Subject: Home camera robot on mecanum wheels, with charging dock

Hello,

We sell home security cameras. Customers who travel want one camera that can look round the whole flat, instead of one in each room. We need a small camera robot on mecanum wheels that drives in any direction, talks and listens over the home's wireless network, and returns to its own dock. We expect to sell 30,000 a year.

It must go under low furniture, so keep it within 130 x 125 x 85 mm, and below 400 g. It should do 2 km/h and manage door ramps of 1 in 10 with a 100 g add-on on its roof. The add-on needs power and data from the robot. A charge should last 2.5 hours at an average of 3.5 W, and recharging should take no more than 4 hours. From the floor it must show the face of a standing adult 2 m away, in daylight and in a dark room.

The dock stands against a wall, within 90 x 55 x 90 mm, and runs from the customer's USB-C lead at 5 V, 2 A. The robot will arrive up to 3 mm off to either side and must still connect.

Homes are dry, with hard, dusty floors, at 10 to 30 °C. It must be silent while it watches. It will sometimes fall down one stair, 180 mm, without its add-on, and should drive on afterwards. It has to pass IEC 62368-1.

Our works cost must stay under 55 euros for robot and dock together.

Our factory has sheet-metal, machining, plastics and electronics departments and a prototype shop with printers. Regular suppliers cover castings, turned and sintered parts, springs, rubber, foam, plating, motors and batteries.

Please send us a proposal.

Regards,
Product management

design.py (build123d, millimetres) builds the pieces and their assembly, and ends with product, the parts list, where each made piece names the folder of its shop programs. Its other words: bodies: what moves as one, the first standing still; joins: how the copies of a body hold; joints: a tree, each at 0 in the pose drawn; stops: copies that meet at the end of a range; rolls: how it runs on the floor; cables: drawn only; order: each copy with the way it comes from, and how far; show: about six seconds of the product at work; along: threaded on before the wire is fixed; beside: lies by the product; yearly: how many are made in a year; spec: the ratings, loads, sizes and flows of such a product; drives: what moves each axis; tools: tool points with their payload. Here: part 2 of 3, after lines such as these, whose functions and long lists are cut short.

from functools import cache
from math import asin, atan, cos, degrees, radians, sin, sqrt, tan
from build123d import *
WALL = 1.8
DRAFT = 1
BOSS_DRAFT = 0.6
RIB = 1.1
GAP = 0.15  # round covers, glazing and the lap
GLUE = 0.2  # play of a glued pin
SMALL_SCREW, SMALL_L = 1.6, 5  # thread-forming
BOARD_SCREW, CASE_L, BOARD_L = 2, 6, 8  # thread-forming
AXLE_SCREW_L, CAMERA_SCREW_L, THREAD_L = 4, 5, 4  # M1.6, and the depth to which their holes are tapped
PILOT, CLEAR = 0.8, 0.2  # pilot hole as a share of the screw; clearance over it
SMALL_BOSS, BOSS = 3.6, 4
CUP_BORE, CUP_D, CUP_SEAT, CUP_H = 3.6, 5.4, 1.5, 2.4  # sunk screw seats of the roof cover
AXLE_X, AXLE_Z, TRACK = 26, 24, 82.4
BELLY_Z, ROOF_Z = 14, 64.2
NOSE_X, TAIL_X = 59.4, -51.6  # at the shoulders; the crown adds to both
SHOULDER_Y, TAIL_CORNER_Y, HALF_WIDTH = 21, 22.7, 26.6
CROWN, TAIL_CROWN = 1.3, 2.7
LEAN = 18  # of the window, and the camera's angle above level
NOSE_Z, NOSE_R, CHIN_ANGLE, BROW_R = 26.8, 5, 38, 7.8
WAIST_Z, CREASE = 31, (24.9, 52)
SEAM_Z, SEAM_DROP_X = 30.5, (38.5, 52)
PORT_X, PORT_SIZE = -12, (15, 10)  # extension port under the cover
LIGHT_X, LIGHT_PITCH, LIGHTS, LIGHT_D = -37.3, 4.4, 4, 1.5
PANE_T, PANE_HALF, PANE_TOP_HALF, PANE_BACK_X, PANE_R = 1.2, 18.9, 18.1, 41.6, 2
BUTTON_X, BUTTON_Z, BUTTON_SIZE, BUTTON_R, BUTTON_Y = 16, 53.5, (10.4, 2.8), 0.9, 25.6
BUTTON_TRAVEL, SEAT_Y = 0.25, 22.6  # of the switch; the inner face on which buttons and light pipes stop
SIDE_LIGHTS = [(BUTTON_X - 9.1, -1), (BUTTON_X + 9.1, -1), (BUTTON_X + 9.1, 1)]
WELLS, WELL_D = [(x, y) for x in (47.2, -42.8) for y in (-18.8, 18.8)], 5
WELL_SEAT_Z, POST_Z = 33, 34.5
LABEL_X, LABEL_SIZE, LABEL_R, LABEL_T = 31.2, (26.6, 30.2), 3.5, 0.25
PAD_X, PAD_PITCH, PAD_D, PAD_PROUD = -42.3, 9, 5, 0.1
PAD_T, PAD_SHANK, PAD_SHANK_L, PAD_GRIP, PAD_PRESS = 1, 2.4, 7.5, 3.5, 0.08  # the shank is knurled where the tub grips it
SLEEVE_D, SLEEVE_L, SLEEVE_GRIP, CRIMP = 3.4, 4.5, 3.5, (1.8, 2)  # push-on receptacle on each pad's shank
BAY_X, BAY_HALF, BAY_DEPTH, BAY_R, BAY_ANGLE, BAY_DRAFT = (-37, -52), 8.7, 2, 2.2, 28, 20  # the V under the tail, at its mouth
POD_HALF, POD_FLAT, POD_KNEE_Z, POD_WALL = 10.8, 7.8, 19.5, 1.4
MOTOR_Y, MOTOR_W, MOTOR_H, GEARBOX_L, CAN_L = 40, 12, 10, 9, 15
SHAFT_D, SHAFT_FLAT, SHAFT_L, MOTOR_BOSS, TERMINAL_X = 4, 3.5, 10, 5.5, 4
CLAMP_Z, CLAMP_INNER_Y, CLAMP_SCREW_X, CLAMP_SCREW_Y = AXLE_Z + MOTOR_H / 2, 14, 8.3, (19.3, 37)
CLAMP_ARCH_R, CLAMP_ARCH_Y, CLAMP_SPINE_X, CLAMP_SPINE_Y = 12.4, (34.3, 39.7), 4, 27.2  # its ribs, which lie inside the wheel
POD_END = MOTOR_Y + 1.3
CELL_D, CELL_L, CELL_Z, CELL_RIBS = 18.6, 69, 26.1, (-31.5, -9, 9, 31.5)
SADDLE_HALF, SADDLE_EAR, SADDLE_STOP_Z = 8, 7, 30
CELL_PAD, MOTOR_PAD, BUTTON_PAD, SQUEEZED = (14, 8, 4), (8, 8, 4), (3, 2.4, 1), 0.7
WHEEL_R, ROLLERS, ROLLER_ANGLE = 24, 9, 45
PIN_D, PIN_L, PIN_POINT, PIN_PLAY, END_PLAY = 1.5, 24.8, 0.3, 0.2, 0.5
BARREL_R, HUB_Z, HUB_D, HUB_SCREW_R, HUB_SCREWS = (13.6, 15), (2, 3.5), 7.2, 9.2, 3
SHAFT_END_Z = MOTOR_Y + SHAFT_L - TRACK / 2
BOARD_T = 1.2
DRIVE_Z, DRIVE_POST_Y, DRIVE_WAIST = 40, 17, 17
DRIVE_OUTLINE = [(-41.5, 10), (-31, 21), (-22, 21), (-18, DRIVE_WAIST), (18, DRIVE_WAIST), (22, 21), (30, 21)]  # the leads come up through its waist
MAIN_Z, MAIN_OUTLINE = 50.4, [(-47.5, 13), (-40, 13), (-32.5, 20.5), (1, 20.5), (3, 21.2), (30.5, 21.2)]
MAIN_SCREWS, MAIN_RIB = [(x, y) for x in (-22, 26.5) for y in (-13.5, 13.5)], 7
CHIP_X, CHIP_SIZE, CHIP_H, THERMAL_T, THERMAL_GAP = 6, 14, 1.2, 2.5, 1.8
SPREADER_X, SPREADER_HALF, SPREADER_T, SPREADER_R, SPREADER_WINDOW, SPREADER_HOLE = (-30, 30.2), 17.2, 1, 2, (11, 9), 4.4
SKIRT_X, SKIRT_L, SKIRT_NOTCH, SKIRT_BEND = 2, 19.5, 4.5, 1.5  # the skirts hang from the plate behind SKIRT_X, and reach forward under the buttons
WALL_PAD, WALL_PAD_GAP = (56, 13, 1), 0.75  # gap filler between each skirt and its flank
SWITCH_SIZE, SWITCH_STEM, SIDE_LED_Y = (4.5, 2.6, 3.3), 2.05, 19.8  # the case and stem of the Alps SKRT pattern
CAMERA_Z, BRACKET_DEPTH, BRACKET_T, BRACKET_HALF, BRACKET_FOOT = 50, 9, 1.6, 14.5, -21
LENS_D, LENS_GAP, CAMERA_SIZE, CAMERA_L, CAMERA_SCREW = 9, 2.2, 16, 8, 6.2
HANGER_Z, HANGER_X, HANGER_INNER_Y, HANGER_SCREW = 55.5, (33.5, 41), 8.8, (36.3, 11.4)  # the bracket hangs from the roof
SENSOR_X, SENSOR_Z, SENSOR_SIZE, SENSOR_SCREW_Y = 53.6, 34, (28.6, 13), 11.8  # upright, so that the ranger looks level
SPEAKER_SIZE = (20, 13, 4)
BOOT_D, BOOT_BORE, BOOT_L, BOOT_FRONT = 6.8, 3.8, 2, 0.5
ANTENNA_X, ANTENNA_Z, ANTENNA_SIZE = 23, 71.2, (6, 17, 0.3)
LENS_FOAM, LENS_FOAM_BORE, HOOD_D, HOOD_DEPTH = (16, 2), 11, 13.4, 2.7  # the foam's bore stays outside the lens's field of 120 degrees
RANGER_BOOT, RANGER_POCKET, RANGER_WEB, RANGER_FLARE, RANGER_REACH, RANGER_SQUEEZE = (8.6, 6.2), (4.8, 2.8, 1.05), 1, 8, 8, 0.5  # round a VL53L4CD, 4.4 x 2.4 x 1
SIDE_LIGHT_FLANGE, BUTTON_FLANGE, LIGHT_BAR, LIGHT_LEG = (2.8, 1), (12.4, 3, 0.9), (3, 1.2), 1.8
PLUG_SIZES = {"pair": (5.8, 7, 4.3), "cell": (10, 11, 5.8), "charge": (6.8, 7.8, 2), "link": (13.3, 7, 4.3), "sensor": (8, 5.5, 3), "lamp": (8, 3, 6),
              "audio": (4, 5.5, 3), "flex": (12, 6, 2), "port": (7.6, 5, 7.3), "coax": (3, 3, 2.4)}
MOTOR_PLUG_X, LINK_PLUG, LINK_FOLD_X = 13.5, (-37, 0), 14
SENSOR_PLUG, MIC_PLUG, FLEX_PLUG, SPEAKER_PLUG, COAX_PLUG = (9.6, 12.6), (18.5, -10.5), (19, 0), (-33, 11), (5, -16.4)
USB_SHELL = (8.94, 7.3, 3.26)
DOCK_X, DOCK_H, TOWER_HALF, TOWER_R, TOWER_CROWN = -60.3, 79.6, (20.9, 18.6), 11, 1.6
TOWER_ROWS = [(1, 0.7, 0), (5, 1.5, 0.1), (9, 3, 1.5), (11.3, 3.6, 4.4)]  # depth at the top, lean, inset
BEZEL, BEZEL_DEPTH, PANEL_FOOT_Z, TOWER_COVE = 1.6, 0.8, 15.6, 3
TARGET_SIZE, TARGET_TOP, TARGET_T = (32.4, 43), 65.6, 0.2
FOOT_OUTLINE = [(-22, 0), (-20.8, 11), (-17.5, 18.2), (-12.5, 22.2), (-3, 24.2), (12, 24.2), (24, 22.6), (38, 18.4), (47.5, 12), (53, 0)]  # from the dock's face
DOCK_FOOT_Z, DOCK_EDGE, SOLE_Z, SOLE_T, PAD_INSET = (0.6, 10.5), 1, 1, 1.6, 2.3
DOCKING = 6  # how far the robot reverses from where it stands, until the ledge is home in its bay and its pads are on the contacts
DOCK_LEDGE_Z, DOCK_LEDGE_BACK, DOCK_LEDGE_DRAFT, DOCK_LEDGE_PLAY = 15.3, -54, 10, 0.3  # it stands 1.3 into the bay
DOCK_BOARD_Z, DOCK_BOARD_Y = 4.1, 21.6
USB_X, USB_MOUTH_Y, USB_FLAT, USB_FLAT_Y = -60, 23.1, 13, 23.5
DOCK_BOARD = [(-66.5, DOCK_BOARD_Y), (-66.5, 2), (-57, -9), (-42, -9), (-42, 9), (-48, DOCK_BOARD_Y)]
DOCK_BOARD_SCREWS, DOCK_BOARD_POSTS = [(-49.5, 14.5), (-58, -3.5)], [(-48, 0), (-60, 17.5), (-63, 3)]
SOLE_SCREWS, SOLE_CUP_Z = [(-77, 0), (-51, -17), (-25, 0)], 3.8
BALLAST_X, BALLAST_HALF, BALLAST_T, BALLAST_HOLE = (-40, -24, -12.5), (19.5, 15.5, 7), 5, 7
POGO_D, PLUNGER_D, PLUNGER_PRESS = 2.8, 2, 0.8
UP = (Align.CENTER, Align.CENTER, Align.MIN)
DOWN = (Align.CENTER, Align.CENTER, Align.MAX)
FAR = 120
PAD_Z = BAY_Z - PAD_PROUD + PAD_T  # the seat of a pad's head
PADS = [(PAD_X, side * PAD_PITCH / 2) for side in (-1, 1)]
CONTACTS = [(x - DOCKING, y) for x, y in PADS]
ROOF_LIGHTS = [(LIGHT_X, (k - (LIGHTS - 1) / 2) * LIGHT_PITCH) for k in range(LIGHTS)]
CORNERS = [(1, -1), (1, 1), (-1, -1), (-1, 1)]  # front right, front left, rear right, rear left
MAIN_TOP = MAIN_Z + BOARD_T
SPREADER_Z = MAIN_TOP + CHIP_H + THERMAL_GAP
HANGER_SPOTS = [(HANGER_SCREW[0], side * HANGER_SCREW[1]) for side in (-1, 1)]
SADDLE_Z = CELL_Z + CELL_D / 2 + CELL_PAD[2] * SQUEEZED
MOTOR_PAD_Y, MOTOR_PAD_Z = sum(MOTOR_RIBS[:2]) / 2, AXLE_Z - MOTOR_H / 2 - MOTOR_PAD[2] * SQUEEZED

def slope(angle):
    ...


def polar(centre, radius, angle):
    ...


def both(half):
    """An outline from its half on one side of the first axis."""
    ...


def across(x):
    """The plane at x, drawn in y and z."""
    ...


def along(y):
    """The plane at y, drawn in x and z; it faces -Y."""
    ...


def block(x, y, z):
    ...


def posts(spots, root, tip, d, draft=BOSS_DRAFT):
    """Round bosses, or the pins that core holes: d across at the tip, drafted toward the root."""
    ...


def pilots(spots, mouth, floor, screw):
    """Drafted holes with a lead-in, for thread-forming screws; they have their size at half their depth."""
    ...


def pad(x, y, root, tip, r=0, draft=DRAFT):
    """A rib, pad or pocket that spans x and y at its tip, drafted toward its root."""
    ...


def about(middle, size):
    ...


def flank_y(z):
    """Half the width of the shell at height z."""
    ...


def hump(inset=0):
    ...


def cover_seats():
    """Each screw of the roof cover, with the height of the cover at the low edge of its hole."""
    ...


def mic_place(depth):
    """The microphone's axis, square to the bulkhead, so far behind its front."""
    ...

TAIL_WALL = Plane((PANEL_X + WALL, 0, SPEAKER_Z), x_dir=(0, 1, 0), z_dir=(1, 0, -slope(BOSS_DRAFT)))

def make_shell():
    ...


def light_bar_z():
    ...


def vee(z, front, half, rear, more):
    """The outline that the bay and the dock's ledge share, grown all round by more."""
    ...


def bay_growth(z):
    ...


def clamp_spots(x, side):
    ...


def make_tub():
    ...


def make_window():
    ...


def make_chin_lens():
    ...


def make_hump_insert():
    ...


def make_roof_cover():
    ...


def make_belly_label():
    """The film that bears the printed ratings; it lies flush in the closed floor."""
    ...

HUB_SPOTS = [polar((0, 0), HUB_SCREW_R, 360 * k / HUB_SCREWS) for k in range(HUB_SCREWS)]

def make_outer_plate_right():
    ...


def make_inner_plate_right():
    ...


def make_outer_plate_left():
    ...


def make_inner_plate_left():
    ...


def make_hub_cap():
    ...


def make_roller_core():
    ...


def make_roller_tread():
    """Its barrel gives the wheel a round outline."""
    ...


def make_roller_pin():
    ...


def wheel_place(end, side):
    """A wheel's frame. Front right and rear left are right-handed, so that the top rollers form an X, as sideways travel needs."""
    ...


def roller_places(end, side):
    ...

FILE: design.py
# Dock


def tower_plane(depth, lean):
    return Plane((DOCK_X - depth, 0, DOCK_H), x_dir=(0, 1, 0), z_dir=(cos(radians(lean)), 0, sin(radians(lean)) * (1 if depth < 3 else -1)))


def tower_outline(plane, inset, bottom):
    top = -TOWER_CROWN - inset
    with BuildSketch(plane) as outline:
        wide, narrow, low = TOWER_HALF[0] - inset - bottom * (TOWER_HALF[0] - TOWER_HALF[1]) / DOCK_H, TOWER_HALF[1] - inset, bottom - DOCK_H
        with BuildLine():
            Polyline((-narrow, top), (-wide, low), (wide, low), (narrow, top))
            ThreePointArc((narrow, top), (0, -inset), (-narrow, top))
        make_face()
        fillet(outline.vertices().group_by(Axis.Y)[-1], TOWER_R - inset)
    return outline.sketch


@cache
def tower(inset=0):
    with BuildPart() as body:
        shift = (inset + BEZEL_DEPTH * 0.5 * bool(inset), inset * 0.3, -inset * 0.5, -inset)
        loft([tower_outline(tower_plane(depth, lean).offset(-move), less + inset * (1 - less / 8), 5 - inset) for (depth, lean, less), move in zip(TOWER_ROWS, shift)])
    return body.part


DOCK_FACE = tower_plane(*TOWER_ROWS[0][:2])


def bezel_recess():
    with BuildPart() as part:
        loft([tower_outline(DOCK_FACE.offset(-depth), BEZEL + depth, PANEL_FOOT_Z + depth) for depth in (BEZEL_DEPTH, -0.5)], ruled=True)
    return part.part


def foot_outline(z, inset):
    (back, _), (nose, _) = FOOT_OUTLINE[0], FOOT_OUTLINE[-1]
    middle, half = (back + nose) / 2, max(y for _, y in FOOT_OUTLINE)
    with BuildSketch(Plane.XY.offset(z)) as outline:
        with BuildLine():
            Spline(*((DOCK_X + middle + (x - middle) * (1 - inset / (nose - middle)), y * (1 - inset / half)) for x, y in both(FOOT_OUTLINE)), periodic=True)
        make_face()
    return outline.sketch


@cache
def dock_foot(inset=0):
    low, top = DOCK_FOOT_Z[0] - bool(inset), DOCK_FOOT_Z[1] - inset
    with BuildPart() as body:
        rows = [(low, 0), (top - DOCK_EDGE, 0.35), (top - 0.3, 0.7), (top, 0.4 + DOCK_EDGE)]
        loft([foot_outline(z, inset + less) for z, less in rows], ruled=True)
    return body.part


def dock_ledge(inset=0):
    """It enters the robot's bay: its flanks centre the robot, and its nose stops it, low enough not to tip the dock."""
    less = bay_growth(DOCK_LEDGE_Z)
    front, half = BAY_X[0] + less - DOCKING, BAY_HALF + less * slope(45 - BAY_ANGLE / 2) - DOCK_LEDGE_PLAY
    with BuildPart() as body:
        heights = (DOCK_FOOT_Z[1] - 0.5 - inset * 1.2, DOCK_LEDGE_Z - inset)
        loft([vee(z, front, half, DOCK_LEDGE_BACK, (DOCK_LEDGE_Z - z) * slope(DOCK_LEDGE_DRAFT) - inset) for z in heights], ruled=True)
    return body.part


def tower_cove():
    """The blend from the foot into the upright's face."""
    z, r = DOCK_FOOT_Z[1], TOWER_COVE
    x = DOCK_X - TOWER_ROWS[0][0] + (DOCK_H - z - r) * slope(TOWER_ROWS[0][1]) - 0.03
    half = TOWER_HALF[0] - z * (TOWER_HALF[0] - TOWER_HALF[1]) / DOCK_H - 0.2
    with BuildPart() as cove:
        add(pad((x - 0.5, x + r - 0.3), about(0, 2 * half), z - 0.5, z + r - 0.3))
        with Locations((x + r, 0, z + r - 0.03)):
            Cylinder(r, FAR, rotation=(90, 0, 0), mode=Mode.SUBTRACT)
    return cove.part


@cache
def dock_hollow(inset=WALL):
    with BuildPart() as room:
        add([dock_foot(inset), tower(inset), dock_ledge(inset)])
    return room.part


def usb_notch(more=0, top=DOCK_BOARD_Z + BOARD_T + 3.45):
    """For a USB-C socket, whose shell is 8.94 x 3.26."""
    with BuildPart() as part:
        with BuildSketch(along(DOCK_BOARD_Y - 1)) as notch:
            Polygon(*((USB_X + u, z) for u, z in ((-4.9 - more, -1), (4.9 + more, -1), (4.7 + more, top), (-4.7 - more, top))), align=None)
            fillet(notch.vertices().group_by(Axis.Y)[-1], 1.2)
        extrude(amount=-5)
    return part.part


def usb_flat():
    """Room for the grip of a USB-C plug, 12.35 x 6.5, which stops 0.45 from the socket's mouth."""
    return pad(about(USB_X, USB_FLAT), (USB_FLAT_Y, HALF_WIDTH), DOCK_FOOT_Z[1] + 1, 0)


@cache
def make_dock_body():
    ceiling = DOCK_FOOT_Z[1] - 0.5
    with BuildPart() as room:
        add(dock_hollow())
        add(posts(SOLE_SCREWS, ceiling, SOLE_CUP_Z, BOSS), mode=Mode.SUBTRACT)
        add(posts(DOCK_BOARD_SCREWS, ceiling, DOCK_BOARD_Z + BOARD_T, SMALL_BOSS), mode=Mode.SUBTRACT)
        for y in (-7, 7):
            add(pad((BALLAST_X[0] + 2, BALLAST_X[-1] - 4), about(y, RIB), ceiling, SOLE_Z + SOLE_T + BALLAST_T), mode=Mode.SUBTRACT)
    with BuildPart() as body:
        add([dock_foot(), tower(), dock_ledge(), tower_cove()])
        for cut in (room.part, bezel_recess(), usb_notch(), usb_flat(), posts(CONTACTS, ceiling - 1, DOCK_LEDGE_Z + 1, POGO_D + 0.2, 0),
                    pilots(SOLE_SCREWS, SOLE_CUP_Z, ceiling - 0.5, BOARD_SCREW), pilots(DOCK_BOARD_SCREWS, DOCK_BOARD_Z + BOARD_T, ceiling - 0.4, SMALL_SCREW)):
            add(cut, mode=Mode.SUBTRACT)
    return body.part


def make_target():
    """The film that bears the printed checker."""
    with BuildPart() as film:
        with BuildSketch():
            RectangleRounded(*TARGET_SIZE, 0.5)
        extrude(amount=TARGET_T)
    return film.part


TARGET_PLACE = DOCK_FACE.offset(-BEZEL_DEPTH).location * Pos(0, TARGET_TOP - DOCK_H - TARGET_SIZE[1] / 2)


def make_dock_sole():
    top, tongue_z = SOLE_Z + SOLE_T, DOCK_BOARD_Z + BOARD_T - 0.2
    with BuildPart() as tongue:
        add(usb_notch(-GAP))
        add(dock_foot(), mode=Mode.INTERSECT)
        add(usb_flat(), mode=Mode.SUBTRACT)
        add(block((-FAR, 0), (DOCK_BOARD_Y + 0.2, FAR), (SOLE_Z, tongue_z)), mode=Mode.INTERSECT)
    with BuildPart() as sole:
        extrude(foot_outline(SOLE_Z, WALL + 0.3), amount=SOLE_T, dir=(0, 0, 1))
        add(tongue.part)
        add(posts(SOLE_SCREWS, top, SOLE_CUP_Z, BOSS + 2.3))
        add(posts(SOLE_SCREWS, SOLE_Z, SOLE_CUP_Z - 1, BOSS + 0.2), mode=Mode.SUBTRACT)
        add(posts(SOLE_SCREWS, SOLE_Z, SOLE_CUP_Z, BOARD_SCREW + CLEAR, 0), mode=Mode.SUBTRACT)
        add(pad(about(BALLAST_X[0] - 0.2 - RIB / 2, RIB), about(0, 2 * BALLAST_HALF[0] - 4), top, top + 1.2))  # keeps the ballast from turning
        add(posts(DOCK_BOARD_POSTS, top, DOCK_BOARD_Z, SMALL_BOSS - 1))  # these take the push on spring pins and socket
    return sole.part


def make_dock_pad():
    with BuildPart() as rubber:
        extrude(foot_outline(0, PAD_INSET), amount=SOLE_Z, dir=(0, 0, 1))
    return rubber.part


def ballast_outline():
    return both(list(zip(BALLAST_X, BALLAST_HALF)))


def make_ballast():
    with BuildPart() as plate:
        with BuildSketch() as plan:
            Polygon(*ballast_outline()[::-1], align=None)
            fillet(plan.vertices(), 3)
            with Locations(SOLE_SCREWS[-1]):
                Circle(BALLAST_HOLE / 2, mode=Mode.SUBTRACT)
        extrude(amount=BALLAST_T, dir=(0, 0, 1))
    return plate.part


# Small parts of the shell and the tub


def make_button():
    """Its axis is Z, from the face of its flange that stops on the shell."""
    with BuildPart() as button:
        add(pad(about(0, BUTTON_SIZE[0]), about(0, BUTTON_SIZE[1]), 0, BUTTON_Y - SEAT_Y, BUTTON_R, BOSS_DRAFT))
        chamfer(button.edges().group_by(Axis.Z)[-1], 0.35)
        with BuildSketch():
            RectangleRounded(*BUTTON_FLANGE[:2], 0.8)
        extrude(amount=-BUTTON_FLANGE[2])
    return button.part


def make_side_light():
    with BuildPart() as pipe:
        Cylinder((LIGHT_D - GLUE) / 2, flank_y(BUTTON_Z) - SEAT_Y, align=UP)
        chamfer(pipe.edges().sort_by(Axis.Z)[-1], 0.12)
        Cylinder(SIDE_LIGHT_FLANGE[0] / 2, SIDE_LIGHT_FLANGE[1], align=DOWN)
    return pipe.part


def make_roof_light():
    """Four light pipes on one bar."""
    top = light_bar_z()
    with BuildPart() as pipes:
        add(posts(ROOF_LIGHTS, top, ROOF_Z + 2, LIGHT_D - GLUE, 0))
        add(hump(), mode=Mode.INTERSECT)
        add(pad(about(LIGHT_X, LIGHT_BAR[0]), about(0, LIGHTS * LIGHT_PITCH - 1), top, top - LIGHT_BAR[1], 0.8, 0))
        add(posts(ROOF_LIGHTS, top - LIGHT_BAR[1], MAIN_TOP + 1.2, LIGHT_LEG, DRAFT))
    return pipes.part


def pad_section():
    r, shank = PAD_D / 2, PAD_SHANK / 2
    return [(0, -PAD_T), (r - 0.2, -PAD_T), (r, 0.2 - PAD_T), (r, 0), (shank, 0), (shank, PAD_SHANK_L - 0.5), (shank - 0.3, PAD_SHANK_L), (0, PAD_SHANK_L)]


def make_charge_pad():
    with BuildPart() as rivet:
        with BuildSketch(Plane.XZ):
            Polygon(*pad_section(), align=None)
        revolve(axis=Axis.Z)
    return rivet.part


def make_motor_clamp():
    """Closes a pod over its motor and takes the wheel's load on two arched ribs; it carries one corner of the saddle and the drive board."""
    post, end, top = [(0, DRIVE_POST_Y)], POD_END - 0.2, AXLE_Z + CLAMP_ARCH_R
    with BuildPart() as ribs:
        for y in CLAMP_ARCH_Y:
            add(pad(about(0, 2 * POD_HALF - 1), about(y, RIB), SEAM_Z, top))
        for x in (-CLAMP_SPINE_X, CLAMP_SPINE_X):
            add(pad(about(x, RIB), (CLAMP_SPINE_Y, CLAMP_ARCH_Y[1]), SEAM_Z, top))
        split(bisect_by=Plane((0, CLAMP_SPINE_Y, SEAM_Z + 0.3), z_dir=(0, -slope(35), 1)), keep=Keep.BOTTOM)
        with Locations((0, 0, AXLE_Z)):
            Cylinder(CLAMP_ARCH_R - 0.05, FAR, rotation=(90, 0, 0), mode=Mode.INTERSECT)
    with BuildPart() as clamp:
        add(pad(about(0, 2 * POD_HALF), (CLAMP_INNER_Y, end), CLAMP_Z, SEAM_Z, 0, 0))
        add(ribs.part)
        add(posts(post, SEAM_Z, SADDLE_Z, BOSS))
        add(pad(about(0, MOTOR_BOSS - 0.1), (MOTOR_Y + 0.1, end), CLAMP_Z, AXLE_Z + MOTOR_BOSS / 2 + 0.1, 0, 0))  # closes the slot over the shaft
        add(pilots(post, SADDLE_Z, DRIVE_Z + BOARD_T - BOARD_L - 0.8, BOARD_SCREW), mode=Mode.SUBTRACT)
        add(posts(clamp_spots(0, 1), CLAMP_Z, SEAM_Z, BOARD_SCREW + CLEAR, 0), mode=Mode.SUBTRACT)
    return clamp.part


def make_cell_saddle():
    """Holds the cell down and at both ends, and comes off with the drive board's screws."""
    stop = CELL_L / 2 + 0.3
    with BuildPart() as saddle:
        with BuildSketch(Plane.XY.offset(SADDLE_Z)):
            Rectangle(2 * (stop + WALL), 2 * SADDLE_HALF)
            with Locations((-AXLE_X, 0), (AXLE_X, 0)):
                SlotCenterToCenter(2 * DRIVE_POST_Y, SADDLE_EAR, rotation=90)
            with Locations(*DRIVE_SCREWS):
                Circle((BOARD_SCREW + CLEAR) / 2, mode=Mode.SUBTRACT)
        extrude(amount=DRIVE_Z - SADDLE_Z)
        for end in (-1, 1):
            add(pad((end * stop, end * (stop + WALL - 0.2)), about(0, 2 * SADDLE_HALF - 2), SADDLE_Z, SADDLE_STOP_Z, 0, BOSS_DRAFT))
    return saddle.part


def foam_pad(size):
    with BuildPart() as foam:
        Box(*size, align=UP)
    return foam.part


def make_cell_pad():
    return foam_pad(CELL_PAD)


def make_motor_pad():
    """Keeps a motor against its clamp."""
    return foam_pad(MOTOR_PAD)


def make_button_pad():
    """Takes up the play between a button and its switch."""
    return foam_pad(BUTTON_PAD)


# The camera's frame: on the window's outer face, Z along the line of sight, X to the left, Y up the window.
CAMERA = Plane((NOSE_X + CROWN - NOSE_R + NOSE_R / cos(radians(LEAN)) - (CAMERA_Z - NOSE_Z) * slope(LEAN), 0, CAMERA_Z),
               x_dir=(0, 1, 0), z_dir=(cos(radians(LEAN)), 0, sin(radians(LEAN))))
CAMERA_SPOTS = [(CAMERA_SCREW * way, CAMERA_SCREW * way) for way in (-1, 1)]
SENSOR = Plane((SENSOR_X - BOARD_T, 0, SENSOR_Z), x_dir=(0, 1, 0), z_dir=(1, 0, 0))  # on the sensor board's back
SENSOR_SPOTS = [(side * SENSOR_SCREW_Y, 0) for side in (-1, 1)]
SENSOR_PILOT = (1.3, 5)  # drilled, as it doesn't lie along the mould's draw
BRACKET_BACK = -BRACKET_DEPTH - BRACKET_T
TO_CAMERA = CAMERA.location.inverse()


def make_camera_bracket(drilled=True):
    """It hangs in the shell by two level ears, so that camera and sensors stay with the processor board."""
    on_sensor, ear_z, reach = TO_CAMERA * SENSOR.location, HANGER_Z - BRACKET_T, BRACKET_BACK - 10
    with BuildPart() as ears:
        for side in (-1, 1):
            add(pad((side * HANGER_INNER_Y, side * (BRACKET_HALF - 0.3)), (0, FAR / 4), BRACKET_BACK + 0.5, reach, 0, BOSS_DRAFT))
        add(TO_CAMERA * block((HANGER_X[0], FAR), about(0, FAR), (ear_z, FAR)), mode=Mode.INTERSECT)
        for x, y in HANGER_SPOTS:  # slots, open behind
            add(TO_CAMERA * pad((x - 6, x + (SMALL_SCREW + CLEAR) / 2), about(y, SMALL_SCREW + CLEAR), ear_z - 1, HANGER_Z + 1, SMALL_SCREW / 2, 0), mode=Mode.SUBTRACT)
    with BuildPart() as gussets:
        for side in (-1, 1):
            add(pad(about(side * (BRACKET_HALF - 0.3 - RIB / 2), RIB), (BRACKET_FOOT + 4, FAR / 4), BRACKET_BACK + 0.5, reach, 0, BOSS_DRAFT))
        split(bisect_by=Plane((0, BRACKET_FOOT + 3, BRACKET_BACK), z_dir=(0, slope(14), 1)), keep=Keep.TOP)
    with BuildPart() as bosses:
        for spot in SENSOR_SPOTS:  # oblong, round their level holes
            mouth, floor = ((on_sensor * Pos(*spot, z)).position for z in (0, -SENSOR_PILOT[1]))
            add(pad(about(mouth.X, SMALL_BOSS), about((mouth.Y + floor.Y) / 2, SMALL_BOSS + abs(mouth.Y - floor.Y)), BRACKET_BACK + 0.5, 0, 1.7, BOSS_DRAFT))
        split(bisect_by=Plane(on_sensor), keep=Keep.BOTTOM)
    with BuildPart() as bracket:
        add(pad(about(0, 2 * BRACKET_HALF), (BRACKET_FOOT, FAR / 4), BRACKET_BACK, -BRACKET_DEPTH, 2, 0))
        add([ears.part, gussets.part, bosses.part])
        add(TO_CAMERA * block((0, FAR), about(0, FAR), (HANGER_Z, FAR)), mode=Mode.SUBTRACT)
        add(posts([(0, 0)], -BRACKET_DEPTH, -HOOD_DEPTH, HOOD_D))  # hood round the lens
        add(posts([(0, 0)], BRACKET_BACK, -HOOD_DEPTH, LENS_D + 0.3), mode=Mode.SUBTRACT)
        if drilled:
            add(on_sensor * posts(SENSOR_SPOTS, 0, -SENSOR_PILOT[1], SENSOR_PILOT[0], 0), mode=Mode.SUBTRACT)
        add(posts(CAMERA_SPOTS, BRACKET_BACK, -BRACKET_DEPTH, SMALL_SCREW + CLEAR, 0), mode=Mode.SUBTRACT)
        plug = (on_sensor * Pos(0, 0, -4)).position.Y
        add(pad(about(0, PLUG_SIZES["lamp"][0] + 3), about(plug, PLUG_SIZES["lamp"][1] + 3), BRACKET_BACK, -BRACKET_DEPTH, 1, 0), mode=Mode.SUBTRACT)
    return bracket.part


def make_lens_baffle():
    with BuildPart() as foam:
        with BuildSketch():
            Circle(LENS_FOAM[0] / 2)
            Circle(LENS_FOAM_BORE / 2, mode=Mode.SUBTRACT)
        extrude(amount=LENS_FOAM[1])
    return foam.part


def make_ranger_baffle():
    """A soft wedge between the upright ranger and the leaning window; its web keeps the emitter's light from the receiver."""
    wide, high, deep = RANGER_POCKET
    with BuildPart() as tunnels:
        add(pad(about(0, wide), about(0, high), RANGER_REACH, deep, 0.5, RANGER_FLARE))
        add(pad(about(0, RANGER_WEB - 0.1), about(0, FAR), deep, RANGER_REACH, 0, BOSS_DRAFT), mode=Mode.SUBTRACT)
    with BuildPart() as boot:
        add(pad(about(0, RANGER_BOOT[0]), about(0, RANGER_BOOT[1]), 0, RANGER_REACH - 2, 1.2))
        pane = (SENSOR.location * Pos(0, 0, BOARD_T)).inverse() * CAMERA.offset(RANGER_SQUEEZE - PANE_T).location
        split(bisect_by=Plane(pane), keep=Keep.BOTTOM)
        add(pad(about(0, wide), about(0, high), 0, deep, 0.5, 0), mode=Mode.SUBTRACT)
        add(tunnels.part, mode=Mode.SUBTRACT)
    return boot.part


# The heat spreader's skirts lean like the flanks. BEND_Y is where its plate ends and their bends begin.
SKIRT_LEAN = degrees(atan((HALF_WIDTH - CREASE[0]) / (CREASE[1] - WAIST_Z)))
BEND_Z = SPREADER_Z - SKIRT_BEND
BEND_Y = flank_y(WAIST_Z) - WALL - (BEND_Z - WAIST_Z) * slope(SKIRT_LEAN) - (SKIRT_BEND + SPREADER_T + WALL_PAD_GAP) / cos(radians(SKIRT_LEAN))
SKIRT = Plane((0, *polar((BEND_Y, BEND_Z), SKIRT_BEND, SKIRT_LEAN)), x_dir=(1, 0, 0), z_dir=(0, *polar((0, 0), 1, SKIRT_LEAN)))  # the left one's inner face, Y down
PLATE_CORNERS = [(SKIRT_X, SPREADER_HALF), (SPREADER_X[1], SPREADER_HALF)]
SKIRT_CORNERS = [(SPREADER_X[0], SKIRT_L), (SPREADER_X[1], SKIRT_L), (SPREADER_X[1], SKIRT_NOTCH), (SKIRT_X, SKIRT_NOTCH)]

def make_heat_spreader():
    """It takes the processor's heat to both flanks of the shell."""
    with BuildPart() as skirt:
        with BuildSketch(SKIRT) as side_view:
            Polygon(*[(SPREADER_X[0], 0), *SKIRT_CORNERS, (SKIRT_X, 0)][::-1], align=None)
            fillet([v for v in side_view.vertices() if v.Y > 1], SPREADER_R)
        extrude(amount=SPREADER_T)
        with BuildSketch(across(SPREADER_X[0])):
            with Locations((BEND_Y, BEND_Z)):
                Circle(SKIRT_BEND + SPREADER_T)
                Circle(SKIRT_BEND, mode=Mode.SUBTRACT)
                Polygon((0, 0), polar((0, 0), 9, SKIRT_LEAN), (0, 9), align=None, mode=Mode.INTERSECT)
        extrude(amount=SKIRT_X - SPREADER_X[0])
    with BuildPart() as spreader:
        with BuildSketch(Plane.XY.offset(SPREADER_Z)) as plan:
            Polygon(*both([(SPREADER_X[0], BEND_Y), (SKIRT_X, BEND_Y), *PLATE_CORNERS])[::-1], align=None)
            fillet([v for v in plan.vertices() if abs(v.Y) < BEND_Y - 1], SPREADER_R)
            with Locations((PORT_X, 0)):
                RectangleRounded(*SPREADER_WINDOW, 1, mode=Mode.SUBTRACT)
            with Locations(*MAIN_SCREWS):
                Circle(SPREADER_HOLE / 2, mode=Mode.SUBTRACT)
        extrude(amount=SPREADER_T)
        add([skirt.part, mirror(skirt.part, Plane.XZ, mode=Mode.PRIVATE)])
    return spreader.part


def make_wall_pad():
    """As cut; the flank squeezes it as the spreader goes home."""
    with BuildPart() as filler:
        Box(*WALL_PAD, align=UP)
    return filler.part


def make_thermal_pad():
    """As cut; the heat spreader squeezes it."""
    with BuildPart() as filler:
        Box(CHIP_SIZE, CHIP_SIZE, THERMAL_T, align=UP)
    return filler.part


def make_microphone_boot():
    with BuildPart() as boot:
        Cylinder(BOOT_D / 2, BOOT_L, align=DOWN)
        Cylinder(BOOT_BORE / 2, BOOT_L, align=DOWN, mode=Mode.SUBTRACT)
    return boot.part



DRIVE_SCREWS = [(end * AXLE_X, side * DRIVE_POST_Y) for end, side in CORNERS]
BOARDS = {
    "drive": (both(DRIVE_OUTLINE), DRIVE_SCREWS, BOARD_SCREW + CLEAR),
    "main": (both(MAIN_OUTLINE), MAIN_SCREWS, BOARD_SCREW + CLEAR),
    "sensor": (both([(x, SENSOR_SIZE[1] / 2) for x in about(0, SENSOR_SIZE[0])]), SENSOR_SPOTS, SMALL_SCREW + CLEAR),
    "dock": (DOCK_BOARD, DOCK_BOARD_SCREWS, SMALL_SCREW + CLEAR),
}


def bare_board(name):
    outline, holes, d = BOARDS[name]
    with BuildPart() as board:
        with BuildSketch():
            Polygon(*outline, align=None)
            with Locations(*holes):
                Circle(d / 2, mode=Mode.SUBTRACT)
        extrude(amount=BOARD_T, dir=(0, 0, 1))
    return board.part


def make_drive_board():
    return bare_board("drive")


def make_processor_board():
    return bare_board("main")


def make_sensor_board():
    return bare_board("sensor")


def make_dock_board():
    return bare_board("dock")


# Bought parts


def make_gearmotor():
    """The gearbox's front lies on z = 0 and the shaft points to +Z."""
    back = -GEARBOX_L - CAN_L
    with BuildPart() as motor:
        Box(MOTOR_W, MOTOR_H, 1.5, align=DOWN)
        with Locations((0, 0, 1 - GEARBOX_L)):
            Box(MOTOR_W, MOTOR_H, 1, align=DOWN)
        with Locations(*((way * (MOTOR_W / 2 - 1.1), way * (1.1 - MOTOR_H / 2), -0.5) for way in (-1, 1))):
            Cylinder(1, GEARBOX_L - 1, align=DOWN)  # posts between the plates
        with Locations((-1.8, -1.8, 0.8 - GEARBOX_L)):
            Cylinder(2.9, 3.2, align=UP)  # a middle gear
        Cylinder(MOTOR_BOSS / 2, 0.8, align=UP)
        Cylinder(SHAFT_D / 2 + 0.03, 4, mode=Mode.SUBTRACT)
        with BuildSketch(Plane.XY.offset(-GEARBOX_L)):
            Circle(MOTOR_W / 2)
            Rectangle(MOTOR_W + 1, MOTOR_H, mode=Mode.INTERSECT)
        extrude(amount=-CAN_L)
        with Locations((0, 0, back)):
            Cylinder(2.5, 1, align=DOWN)  # rear bearing
        with Locations((-TERMINAL_X, 0, back), (TERMINAL_X, 0, back)):
            Box(0.4, 1.8, 3, align=DOWN)
    return motor.part


def make_gearmotor_shaft():
    with BuildPart() as shaft:
        with Locations((0, 0, -4.5)):
            Cylinder(SHAFT_D / 2, SHAFT_L + 4.5, align=UP)
        with Locations((SHAFT_FLAT - SHAFT_D / 2, 0, 1)):
            Box(SHAFT_D, SHAFT_D, SHAFT_L, align=(Align.MIN, Align.CENTER, Align.MIN), mode=Mode.SUBTRACT)
        with Locations((0, 0, SHAFT_L)):
            Cylinder(SMALL_SCREW / 2, 4.5, align=DOWN, mode=Mode.SUBTRACT)
        with BuildSketch(Plane.XY.offset(-4.5)):
            Circle(3.3)
            with PolarLocations(3.5, 22):
                Rectangle(0.9, 0.5)  # teeth of the last gear
        extrude(amount=2.8)
    return shaft.part


def make_cell():
    with BuildPart() as cell:
        Cylinder(CELL_D / 2, CELL_L, rotation=(0, 90, 0))
        fillet(cell.edges().filter_by(GeomType.CIRCLE), 0.6)
    return cell.part


def make_camera():
    """In the camera's frame: lens, holder with the fixed filter, and sensor board."""
    with BuildPart() as camera:
        with Locations((0, 0, BRACKET_BACK)):
            Box(CAMERA_SIZE, CAMERA_SIZE, 4, align=DOWN)
            Box(CAMERA_SIZE - 4, CAMERA_SIZE - 4, CAMERA_L, align=DOWN)
            Cylinder(LENS_D / 2, -BRACKET_BACK - LENS_GAP - 0.4, align=UP)
        with Locations((0, 0, BRACKET_BACK - CAMERA_L)):
            Box(CAMERA_SIZE, CAMERA_SIZE, 1, align=UP)
        with Locations((0, 0, -LENS_GAP - 8)):
            Sphere(8, arc_size1=70, align=None)
        add(posts(CAMERA_SPOTS, BRACKET_BACK, BRACKET_BACK - 4, SMALL_SCREW, 0), mode=Mode.SUBTRACT)
    return camera.part


def make_speaker():
    """Its adhesive rim lies on z = 0 and the sound goes to -Z."""
    with BuildPart() as speaker:
        with BuildSketch():
            RectangleRounded(*SPEAKER_SIZE[:2], 2)
        extrude(amount=SPEAKER_SIZE[2] - 1.2)
        with BuildSketch():
            RectangleRounded(SPEAKER_SIZE[0] - 3, SPEAKER_SIZE[1] - 3, 1)
        extrude(amount=0.8, mode=Mode.SUBTRACT)
        with Locations((0, 0, 1)):
            Box(SPEAKER_SIZE[0] - 8, SPEAKER_SIZE[1] - 4, SPEAKER_SIZE[2] - 1, align=UP)
    return speaker.part


ELECTRET_MIC_D = 4  # diameter of the can
ELECTRET_MIC_H = 1.5  # height of the can, without terminals and cloth (0.2)
ELECTRET_MIC_FELT = 2.6  # diameter of the dust cloth
ELECTRET_MIC_PORT = 0.5  # sound hole under the cloth
ELECTRET_MIC_PITCH = 1.7  # between the terminals
ELECTRET_MIC_PAD = 0.9  # solder pad
ELECTRET_MIC_PAD_T = 0.2  # how far the solder stands out behind
ELECTRET_MIC_PIN_D = 0.4  # pin diameter (a capsule without pins: within the solder)
ELECTRET_MIC_PIN_L = 0.2  # how far the pins stand out behind (without pins: the solder's height)


def make_electret_mic_can():
    with BuildPart() as can:
        Cylinder(ELECTRET_MIC_D / 2, ELECTRET_MIC_H, align=(Align.CENTER, Align.CENTER, Align.MIN))
        fillet(can.edges().group_by(Axis.Z)[-1], 0.25)
        fillet(can.edges().group_by(Axis.Z)[0], 0.15)  # the edge is rolled over the board
        Cylinder(ELECTRET_MIC_D / 2 - 0.6, 0.2, align=(Align.CENTER, Align.CENTER, Align.MIN), mode=Mode.SUBTRACT)
        with Locations((0, 0, 0.2)):
            Cylinder(ELECTRET_MIC_D / 2 - 0.2, ELECTRET_MIC_H - 0.4, align=(Align.CENTER, Align.CENTER, Align.MIN), mode=Mode.SUBTRACT)
        with Locations((0, 0, ELECTRET_MIC_H)):
            Cylinder(ELECTRET_MIC_PORT / 2, 1, mode=Mode.SUBTRACT)
    return can.part


def make_electret_mic_cloth():
    with BuildPart() as cloth:
        with Locations((0, 0, ELECTRET_MIC_H)):
            Cylinder(ELECTRET_MIC_FELT / 2, 0.2, align=(Align.CENTER, Align.CENTER, Align.MIN))
    return cloth.part


def make_electret_mic_board():
    with BuildPart() as board:
        with Locations((0, 0, 0.2)):
            Cylinder(ELECTRET_MIC_D / 2 - 0.2, 0.4, align=(Align.CENTER, Align.CENTER, Align.MIN))
    return board.part


def make_electret_mic_terminals():
    with BuildPart() as terminals:
        with Locations((-ELECTRET_MIC_PITCH / 2, 0, 0.2), (ELECTRET_MIC_PITCH / 2, 0, 0.2)):
            Cylinder(ELECTRET_MIC_PAD / 2, ELECTRET_MIC_PAD_T + 0.2, align=(Align.CENTER, Align.CENTER, Align.MAX))
            Cylinder(ELECTRET_MIC_PIN_D / 2, ELECTRET_MIC_PIN_L + 0.2, align=(Align.CENTER, Align.CENTER, Align.MAX))
        with Locations((ELECTRET_MIC_PITCH / 2, 0, 0.2)):  # the track that joins ground to the can
            Box(ELECTRET_MIC_D / 2 - 0.6 - ELECTRET_MIC_PITCH / 2, ELECTRET_MIC_PAD / 2, 0.05, align=(Align.MIN, Align.CENTER, Align.MAX))
    return terminals.part


def make_antenna():
    with BuildPart() as film:
        Box(*ANTENNA_SIZE, align=DOWN)
    return film.part


def make_processor():
    with BuildPart() as chip:
        Box(CHIP_SIZE, CHIP_SIZE, CHIP_H, align=UP)
    return chip.part


SWITCH_AXIS = SWITCH_SIZE[2] / 2
SWITCH_Y = SEAT_Y - BUTTON_FLANGE[2] - BUTTON_PAD[2] * SQUEEZED - SWITCH_STEM


def make_switch():
    """It stands on z = 0 and is pressed from +Y."""
    with BuildPart() as case:
        Box(*SWITCH_SIZE, align=UP)
        with Locations((0, 0, SWITCH_AXIS)):
            Box(2.5, 0.6 + BUTTON_TRAVEL, 2.1, align=(Align.CENTER, Align.MIN, Align.CENTER), mode=Mode.SUBTRACT)
            Box(1.9, SWITCH_SIZE[1], 1.5, align=(Align.CENTER, Align.MIN, Align.CENTER), mode=Mode.SUBTRACT)
    return case.part


def make_switch_stem():
    with BuildPart() as stem:
        with Locations((0, BUTTON_TRAVEL, SWITCH_AXIS)):
            Box(2.4, 0.6, 2, align=(Align.CENTER, Align.MIN, Align.CENTER))
            Box(1.8, SWITCH_STEM - BUTTON_TRAVEL, 1.4, align=(Align.CENTER, Align.MIN, Align.CENTER))
    return stem.part


def connector(kind, sideways=False):
    """A socket with its keyed plug in it. It stands on z = 0, and the leads leave to +Z, or sideways to +Y."""
    width, depth, high = PLUG_SIZES[kind]
    with BuildPart() as pair:
        if sideways:
            add(block(about(0, width), (-depth / 2, depth * 0.2), (0, high)))
            add(block(about(0, width - 1.6), (0, depth / 2), (high * 0.2, high * 0.8)))
            add(block(about(0, width / 3), (0, depth * 0.4), (high / 2, high * 0.95)))
        else:
            Box(width, depth, high * 0.62, align=UP)
            Box(width - 1.6, depth * 0.6, high, align=UP)
            add(block(about(0, width / 3), (0, depth * 0.45), (0, high * 0.9)))
    return pair.part


def make_port_socket():
    """Two rows of three at a pitch of 2.54; the sixth way is blind, as a key."""
    with BuildPart() as socket:
        Box(*PLUG_SIZES["port"], align=UP)
        with Locations((0, 0, PLUG_SIZES["port"][2])), Locations(*[(u * 2.54, v * 1.27) for u in (-1, 0, 1) for v in (1, -1)][:-1]):
            Box(1, 1, 5, align=DOWN, mode=Mode.SUBTRACT)
    return socket.part


def make_usb_socket():
    """USB-C, with a mouth of 8.34 x 2.56 at y = 0."""
    with BuildPart() as socket:
        with BuildSketch(along(0)):
            with Locations((0, USB_SHELL[2] / 2)):
                RectangleRounded(USB_SHELL[0], USB_SHELL[2], 1.3)
        extrude(amount=USB_SHELL[1])
        with BuildSketch(along(0)):
            with Locations((0, USB_SHELL[2] / 2)):
                RectangleRounded(8.34, 2.56, 1.1)
                Rectangle(6.7, 0.7, mode=Mode.SUBTRACT)
        extrude(amount=6.2, mode=Mode.SUBTRACT)
    return socket.part


def make_spring_pin():
    """At its free length; the docked robot's pad presses it in by PLUNGER_PRESS."""
    base = DOCK_BOARD_Z + BOARD_T
    with BuildPart() as pin:
        Cylinder(PLUNGER_D / 2, PAD_Z - PAD_T + PLUNGER_PRESS - base, align=UP)
        fillet(pin.edges().sort_by(Axis.Z)[-1], PLUNGER_D * 0.48)
        Cylinder(POGO_D / 2, DOCK_LEDGE_Z - base, align=UP)
        Cylinder(POGO_D / 2 + 0.4, 0.5, align=UP)
    return pin.part


def make_pad_receptacle():
    """Crimped to its lead beforehand, and pushed on a charge pad's shank."""
    with BuildPart() as sleeve:
        Cylinder(SLEEVE_D / 2, SLEEVE_L, align=UP)
        Cylinder(CRIMP[0] / 2, SLEEVE_L + CRIMP[1], align=UP)
        Cylinder((PAD_SHANK - 0.04) / 2, SLEEVE_GRIP + 0.3, align=UP, mode=Mode.SUBTRACT)
    return sleeve.part


def screw(d, length, machine=False):
    """A pan head with a cross recess; the head bears on z = 0."""
    head, high, point, tip = (d, d * 0.8, d * 0.12, d * 0.38) if machine else (d * 0.95, d * 0.83, d * 0.8, d * 0.1)
    with BuildPart() as part:
        with BuildSketch(Plane.XZ):
            with BuildLine():
                Polyline((head * 0.66, high), (0, high), (0, -length), (tip, -length), (d / 2, point - length), (d / 2, 0), (head, 0), (head, high * 0.5))
                RadiusArc((head, high * 0.5), (head * 0.66, high), -d * 0.6)
            make_face()
        revolve(axis=Axis.Z)
        with Locations((0, 0, high)):
            Box(d, d * 0.22, high * 0.6, align=DOWN, mode=Mode.SUBTRACT)
            Box(d * 0.22, d, high * 0.6, align=DOWN, mode=Mode.SUBTRACT)
    return part.part


# Places

FLIP = Rot(180, 0, 0)
SIDES = (-1, 1)
RIGHT_HAND, LEFT_HAND = [c for c in CORNERS if c[0] != c[1]], [c for c in CORNERS if c[0] == c[1]]
SLEEVE_Z = PAD_Z + PAD_SHANK_L - SLEEVE_GRIP
MIC_SEAT = mic_place(WALL)
MIC_PLACE = MIC_SEAT * Pos(0, 0, -BOOT_FRONT - ELECTRET_MIC_H) * Rot(0, 0, 180)  # its output terminal lies to the left, like pin 1 of its socket


def facing(x, y, z):
    """A frame whose Z points away from the centreline."""
    return Plane((x, y, z), x_dir=(1, 0, 0), z_dir=(0, y, 0)).location


def under_main(spot, turn):
    return Pos(*spot, MAIN_Z) * FLIP * Rot(0, 0, turn)


def side_plug(x, side, kind):
    """The middle of a socket on the drive board whose plug ends at the waist."""
    return x, side * (DRIVE_WAIST - PLUG_SIZES[kind][1] / 2)


def on_drive(x, side, kind):
    return Pos(*side_plug(x, side, kind), DRIVE_Z + BOARD_T) * Rot(0, 0, 90 - 90 * side)


def wall_pad_place(side):
    middle = SKIRT.from_local_coords((sum(SPREADER_X) / 2, (SKIRT_NOTCH + SKIRT_L) / 2, SPREADER_T))
    return Plane((middle.X, side * middle.Y, middle.Z), x_dir=(1, 0, 0), z_dir=(0, side * SKIRT.z_dir.Y, SKIRT.z_dir.Z)).location


def switch_place(side):
    return Pos(BUTTON_X, side * SWITCH_Y, MAIN_TOP) * Rot(0, 0, 90 - 90 * side)


def hub_spots(end, side):
    return [wheel_place(end, side) * Pos(x, -end * side * y, HUB_Z[0]) * FLIP for x, y in HUB_SPOTS]


if __name__ == "__main__":
    outer_right, inner_right = make_outer_plate_right(), make_inner_plate_right()
    outer_left, inner_left = make_outer_plate_left(), make_inner_plate_left()
    core, tread, pin, cap = make_roller_core(), make_roller_tread(), make_roller_pin(), make_hub_cap()
    motor, shaft, clamp, cell_pad, charge_pad = make_gearmotor(), make_gearmotor_shaft(), make_motor_clamp(), make_cell_pad(), make_charge_pad()
    button, side_light, switch, stem, spring_pin = make_button(), make_side_light(), make_switch(), make_switch_stem(), make_spring_pin()
    small, case_screw, board_screw = screw(SMALL_SCREW, SMALL_L), screw(BOARD_SCREW, CASE_L), screw(BOARD_SCREW, BOARD_L)
    receptacle, wall_pad = make_pad_receptacle(), make_wall_pad()
    axle_screw, camera_screw, motor_pad, button_pad = screw(SMALL_SCREW, AXLE_SCREW_L, True), screw(SMALL_SCREW, CAMERA_SCREW_L, True), make_motor_pad(), make_button_pad()
    pair_plug, link_plug, audio_plug = connector("pair", True), connector("link", True), connector("audio", True)
    rollers = [place for corner in CORNERS for place in roller_places(*corner)]
    assembly = Compound(children=[
        make_tub(),  # Tub-1
        make_shell(),  # Shell-1
        make_window(),  # Window-1
        make_chin_lens(),  # Chin lens-1
        make_hump_insert(),  # Hump insert-1
        make_roof_cover(),  # Roof cover-1
        Pos(LABEL_X, 0, BELLY_Z) * make_belly_label(),  # Belly label-1
        make_roof_light(),  # Roof light-1
        *[facing(x, side * SEAT_Y, BUTTON_Z) * side_light for x, side in SIDE_LIGHTS],  # Side light
        *[facing(BUTTON_X, side * SEAT_Y, BUTTON_Z) * button for side in SIDES],  # Button
        *[facing(BUTTON_X, side * (SEAT_Y - BUTTON_FLANGE[2]), BUTTON_Z) * FLIP * button_pad for side in SIDES],  # Button pad
        *[Pos(*spot, PAD_Z) * charge_pad for spot in PADS],  # Charge pad
        *[Pos(*spot, SLEEVE_Z) * receptacle for spot in PADS],  # Pad receptacle
        *[wheel_place(*corner) * outer_right for corner in RIGHT_HAND],  # Outer plate right
        *[wheel_place(*corner) * inner_right for corner in RIGHT_HAND],  # Inner plate right
        *[wheel_place(*corner) * outer_left for corner in LEFT_HAND],  # Outer plate left
        *[wheel_place(*corner) * inner_left for corner in LEFT_HAND],  # Inner plate left
        *[place * core for place in rollers],  # Roller core
        *[place * tread for place in rollers],  # Roller tread
        *[place * pin for place in rollers],  # Roller pin
        *[place * small for corner in CORNERS for place in hub_spots(*corner)],  # Plate screw
        *[wheel_place(*corner) * Pos(0, 0, SHAFT_END_Z + 1) * axle_screw for corner in CORNERS],  # Axle screw
        *[wheel_place(*corner) * cap for corner in CORNERS],  # Hub cap
        *[facing(end * AXLE_X, side * MOTOR_Y, AXLE_Z) * motor for end, side in CORNERS],  # Gearmotor
        *[wheel_place(*corner) * Pos(0, 0, MOTOR_Y - TRACK / 2) * shaft for corner in CORNERS],  # Gearmotor shaft
        Pos(0, 0, CELL_Z) * make_cell(),  # Cell-1
        *[Pos(end * AXLE_X, side * MOTOR_PAD_Y, MOTOR_PAD_Z) * motor_pad for end, side in CORNERS],  # Motor pad
        *[Pos(end * AXLE_X, 0, 0) * Rot(0, 0, 90 - 90 * side) * clamp for end, side in CORNERS],  # Motor clamp
        make_cell_saddle(),  # Cell saddle-1
        *[Pos(end * AXLE_X, 0, SADDLE_Z) * FLIP * cell_pad for end in (1, -1)],  # Cell pad
        *[Pos(*spot, SEAM_Z) * board_screw for end, side in CORNERS for spot in clamp_spots(end * AXLE_X, side)],  # Clamp screw
        Pos(0, 0, DRIVE_Z) * make_drive_board(),  # Drive board-1
        *[Pos(*spot, DRIVE_Z + BOARD_T) * board_screw for spot in DRIVE_SCREWS],  # Board screw
        *[on_drive(end * MOTOR_PLUG_X, side, "pair") * pair_plug for end, side in CORNERS],  # Motor connector
        on_drive(0, -1, "charge") * connector("charge", True),  # Charge connector-1
        on_drive(0, 1, "cell") * connector("cell", True),  # Cell connector-1
        Pos(*LINK_PLUG, DRIVE_Z + BOARD_T) * Rot(0, 0, -90) * link_plug,  # Link connector-1
        Pos(0, 0, MAIN_Z) * make_processor_board(),  # Processor board-1
        under_main(LINK_PLUG, -90) * link_plug,  # Link connector-2
        under_main(SENSOR_PLUG, -90) * connector("sensor", True),  # Sensor connector-1
        under_main(FLEX_PLUG, -90) * connector("flex", True),  # Flex connector-1
        under_main(MIC_PLUG, -90) * audio_plug,  # Audio connector-1
        under_main(SPEAKER_PLUG, 90) * audio_plug,  # Audio connector-2
        under_main(COAX_PLUG, -90) * connector("coax", True),  # Antenna connector-1
        Pos(PORT_X, 0, MAIN_TOP) * make_port_socket(),  # Extension socket-1
        Pos(CHIP_X, 0, MAIN_TOP) * make_processor(),  # Processor-1
        *[switch_place(side) * switch for side in SIDES],  # Switch
        *[switch_place(side) * stem for side in SIDES],  # Switch stem
        Pos(CHIP_X, 0, MAIN_TOP + CHIP_H) * make_thermal_pad(),  # Thermal pad-1
        make_heat_spreader(),  # Heat spreader-1
        *[wall_pad_place(side) * wall_pad for side in SIDES],  # Wall pad
        *[Pos(*spot, MAIN_Z) * FLIP * board_screw for spot in MAIN_SCREWS],  # Stack screw
        TAIL_WALL.location * make_speaker(),  # Speaker-1
        MIC_SEAT * make_microphone_boot(),  # Microphone boot-1
        MIC_PLACE * make_electret_mic_can(),  # Microphone can-1
        MIC_PLACE * make_electret_mic_cloth(),  # Microphone cloth-1
        MIC_PLACE * make_electret_mic_board(),  # Microphone board-1
        MIC_PLACE * make_electret_mic_terminals(),  # Microphone terminals-1
        Pos(ANTENNA_X, 0, ANTENNA_Z) * make_antenna(),  # Antenna-1
        CAMERA.location * make_camera_bracket(),  # Camera bracket-1
        CAMERA.location * make_camera(),  # Camera-1
        *[CAMERA.location * Pos(*spot, -BRACKET_DEPTH) * camera_screw for spot in CAMERA_SPOTS],  # Camera screw
        *[Pos(*spot, HANGER_Z - BRACKET_T) * FLIP * small for spot in HANGER_SPOTS],  # Bracket screw
        SENSOR.location * make_sensor_board(),  # Sensor board-1
        SENSOR.location * FLIP * connector("lamp"),  # Lamp connector-1
        *[SENSOR.location * Pos(*spot, BOARD_T) * small for spot in SENSOR_SPOTS],  # Sensor screw
        CAMERA.location * Pos(0, 0, -HOOD_DEPTH) * make_lens_baffle(),  # Lens baffle-1
        SENSOR.location * Pos(0, 0, BOARD_T) * make_ranger_baffle(),  # Ranger baffle-1
        *[Pos(*spot, WELL_SEAT_Z) * FLIP * case_screw for spot in WELLS],  # Case screw
        *[Pos(*spot, z - CUP_SEAT) * small for spot, z in cover_seats()],  # Cover screw
        make_dock_body(),  # Dock body-1
        make_dock_sole(),  # Dock sole-1
        make_dock_pad(),  # Dock pad-1
        Pos(0, 0, SOLE_Z + SOLE_T) * make_ballast(),  # Ballast-1
        TARGET_PLACE * make_target(),  # Target-1
        Pos(0, 0, DOCK_BOARD_Z) * make_dock_board(),  # Dock board-1
        Pos(USB_X, USB_MOUTH_Y, DOCK_BOARD_Z + BOARD_T) * make_usb_socket(),  # USB socket-1
        *[Pos(*spot, DOCK_BOARD_Z + BOARD_T) * spring_pin for spot in CONTACTS],  # Spring pin
        *[Pos(*spot, DOCK_BOARD_Z) * FLIP * small for spot in DOCK_BOARD_SCREWS],  # Dock board screw
        *[Pos(*spot, SOLE_CUP_Z - 1) * FLIP * case_screw for spot in SOLE_SCREWS],  # Sole screw
    ])


def copies(name, first, last=None):
    """Copies 1 to first, or first to last."""
    return [f"{name}-{k}" for k in (range(1, first + 1) if last is None else range(first, last + 1))]


def made(names, material, finish):
    return {name: {"folder": name.lower().replace(" ", "_"), "material": material, "finish": finish} for name in names}


def bought(what, material, finish, grams, **more):
    return {"bought": what, "material": material, "finish": finish, "grams": grams, **more}


def screws(uses, size):
    return {f"{use} screw": {"bought": size, "finish": "blackened steel"} for use in uses}


def tapped(spot, z):
    return {"male": False, "d": SMALL_SCREW, "pitch": 0.35, "from": [*spot, z], "to": [*spot, z - THREAD_L]}


def put(names, way=None, travel=None):
    return {"put": [names] if isinstance(names, str) else names, **({"from": list(way), "travel": travel} if way else {})}


def into_flank(name, side):
    return {"put": [name], "path": [[0, -side * 5, 0], [0, 0, -35]]}


def lead(finish, d, *points):
    """A wire on the chassis through (point, direction) pairs."""
    return {"d": d, "finish": finish, "through": [["chassis", list(point), list(way)] for point, way in points]}


def in_camera(x, y, z):
    return tuple((CAMERA.location * Pos(x, y, z)).position)


ABOVE, BELOW, AHEAD, BEHIND = (0, 0, 1), (0, 0, -1), (1, 0, 0), (-1, 0, 0)
SIGHT, BACKWARD = tuple(CAMERA.z_dir), tuple(-CAMERA.z_dir)
GREY, BLACK, GLOSS, LIT, IVORY = "#434448 plastic", "#1d1d1f plastic", "#0e0d0d plastic", "#8fe32a plastic", "#eeeadc plastic"
RED_WIRE, BLACK_WIRE, WHITE_WIRE = "red plastic", "black plastic", "white plastic"
WHEELS = ["front right", "front left", "rear right", "rear left"]
BUTTONS = ["radio button", "power button"]
GEARMOTOR = "micro metal gear motor N20, 42:1, 3.7 V, 300 rpm, stall 0.6 A, 4 mm D shaft with tapped end"
SWITCH = "side-acting tactile switch 4.5 x 3.4 x 3.3 for SKRT lands, 3.4 N, with return dome"
CAPSULE = "electret microphone capsule 4 x 1.5, solder pads, -42 dB"
DOCK = ["Dock body-1", "Dock sole-1", "Dock pad-1", "Ballast-1", "Target-1", "Dock board-1", "USB socket-1",
        *copies("Spring pin", 2), *copies("Dock board screw", 2), *copies("Sole screw", 3)]
ON_DRIVE = [*copies("Motor connector", 4), "Charge connector-1", "Cell connector-1", "Link connector-1"]
UNDER_MAIN = ["Link connector-2", "Sensor connector-1", "Flex connector-1", "Antenna connector-1", *copies("Audio connector", 2)]
ON_MAIN = ["Extension socket-1", "Processor-1"]

bodies, joints, joins, stops, wheel_groups, wheel_steps, tyres = {"chassis": []}, [], [], [], [], [], []
for w, (name, (end, side)) in enumerate(zip(WHEELS, CORNERS)):
    hand = "right" if (end, side) in RIGHT_HAND else "left"
    outer, inner = (f"{plate} plate {hand}-{1 + (end < 0)}" for plate in ("Outer", "Inner"))
    span, out, plate_screws = (w * ROLLERS + 1, (w + 1) * ROLLERS), (0, side, 0), copies("Plate screw", w * HUB_SCREWS + 1, (w + 1) * HUB_SCREWS)
    bodies[name] = [inner, outer, *copies("Roller pin", *span), *plate_screws, f"Axle screw-{w + 1}", f"Hub cap-{w + 1}", f"Gearmotor shaft-{w + 1}"]
    joints.append({"name": name, "type": "hinge", "on": "chassis", "moves": name, "at": [end * AXLE_X, side * MOTOR_Y, AXLE_Z], "axis": [0, 1, 0]})
    joins += [[f"Hub cap-{w + 1}", outer, "press"], [inner, f"Gearmotor shaft-{w + 1}", "press"]]
    tyres.append([name, *copies("Roller tread", *span)])
    steps = [put(inner)]
    for k, place in enumerate(roller_places(end, side), span[0]):
        axis = tuple(Plane(place).z_dir)
        bodies[f"roller {k}"] = [f"Roller core-{k}", f"Roller tread-{k}"]
        joints.append({"name": f"roller {k}", "type": "hinge", "on": name, "moves": f"roller {k}", "at": list(place.position), "axis": list(axis)})
        joins.append([f"Roller tread-{k}", f"Roller core-{k}", "overmould"])
        wheel_groups.append({"group": f"roller {k}", "steps": [put(f"Roller core-{k}"), put(f"Roller tread-{k}", axis, PIN_L), put(f"Roller pin-{k}", axis, PIN_L)]})
        steps.append(put(f"@roller {k}", axis, 30))
    wheel_groups.append({"group": name, "steps": [*steps, put(outer, out, 20), put(plate_screws, (0, -side, 0), 25)]})
    wheel_steps += [put(f"@{name}", out, 30), put(f"Axle screw-{w + 1}", out, 10), put(f"Hub cap-{w + 1}", out, 6)]
for k, (name, side) in enumerate(zip(BUTTONS, SIDES), 1):
    bodies[name] = [f"Button-{k}", f"Button pad-{k}", f"Switch stem-{k}"]
    joins.append([f"Button pad-{k}", f"Button-{k}", "glue"])
    # The range is the switch's; the button goes about 0.5 further while its pad flattens
    joints.append({"name": name, "type": "slide", "on": "chassis", "moves": name, "at": [BUTTON_X, side * SEAT_Y, BUTTON_Z], "axis": [0, -side, 0],
                   "range": [0, BUTTON_TRAVEL], "holds_by": [f"Switch stem-{k}", f"Switch-{k}"]})
    stops += [{"joint": name, "at": 0, "between": [f"Button-{k}", "Shell-1"]}, {"joint": name, "at": BUTTON_TRAVEL, "between": [f"Switch stem-{k}", f"Switch-{k}"]}]


def side_entry(spot, kind, way=1, aside=0):
    """Where a lead enters a side plug under the processor board."""
    _, depth, high = PLUG_SIZES[kind]
    return (spot[0] + way * depth / 2, spot[1] + aside, MAIN_Z - high / 2), (-way, 0, 0)


def over_waist(x, side, kind, out):
    """How a lead comes up beside the drive board and turns into its plug."""
    z = DRIVE_Z + BOARD_T + PLUG_SIZES[kind][2] / 2
    return ((x, side * (DRIVE_WAIST + out), z - out), ABOVE), ((x, side * DRIVE_WAIST, z), (0, -side, 0))


PAIR = ((-1, RED_WIRE), (1, BLACK_WIRE))
CELL_SIDE = CELL_D / 2 + 1.5
cables = []
for (end, side), (u, colour) in ((corner, wire) for corner in CORNERS for wire in PAIR):  # motors, with a loop down into the tub
    terminal = (end * (AXLE_X + u * TERMINAL_X - 0.2), side * (MOTOR_Y - GEARBOX_L - CAN_L - 2.6), AXLE_Z), (-end, -side * 0.4, 0)
    past_bearing = [((end * (AXLE_X - 1), side * 11.8, AXLE_Z - 0.6), (-end, 0, 0))] * (u > 0)
    cables.append(lead(colour, 0.7, terminal, *past_bearing, ((end * 16.5, side * (12.6 - u * 0.8), AXLE_Z - u * 0.6), (-end, 0, 0)),
                       ((end * (10 - u * 0.6), side * 16, 21), (0, side, 0)), ((end * (11 - u * 0.6), side * 20.5, 27), ABOVE),
                       *over_waist(end * (MOTOR_PLUG_X - u * 0.6), side, "pair", 3)))

for k, colour in enumerate((RED_WIRE, BLACK_WIRE, WHITE_WIRE)):  # cell: plus, minus, thermistor
    x, z = 2 * (1 - k), CELL_Z - 0.6 + k * 1.05
    cables.append(lead(colour, 1, ((CELL_L / 2, 3.2, z), AHEAD), ((CELL_L / 2 + 4, 7, z), (0, 1, 0)), ((CELL_L / 2, CELL_SIDE, z), BEHIND), ((8, CELL_SIDE, z), BEHIND),
                       ((x, 17, 27.5 + k * 0.4), (0, 1, 0.4)), *over_waist(x, 1, "cell", 3.6)))
for k, (spot, (u, colour)) in enumerate(zip(PADS, PAIR)):  # charge pads
    x, z = u * 0.75, CELL_Z + 1.6 - k
    cables.append(lead(colour, 0.9, ((*spot, SLEEVE_Z + SLEEVE_L + CRIMP[1]), ABOVE), ((PAD_X + 0.5 + k, -7.5 + 3 * k, 31 + 1.5 * k), (0.2, -1, 0)),
                       ((-CELL_L / 2, -CELL_SIDE, z), AHEAD), ((-8, -CELL_SIDE, z), AHEAD), ((x, -17, 28), (0, -1, 0.4)), *over_waist(x, -1, "charge", 3.2)))
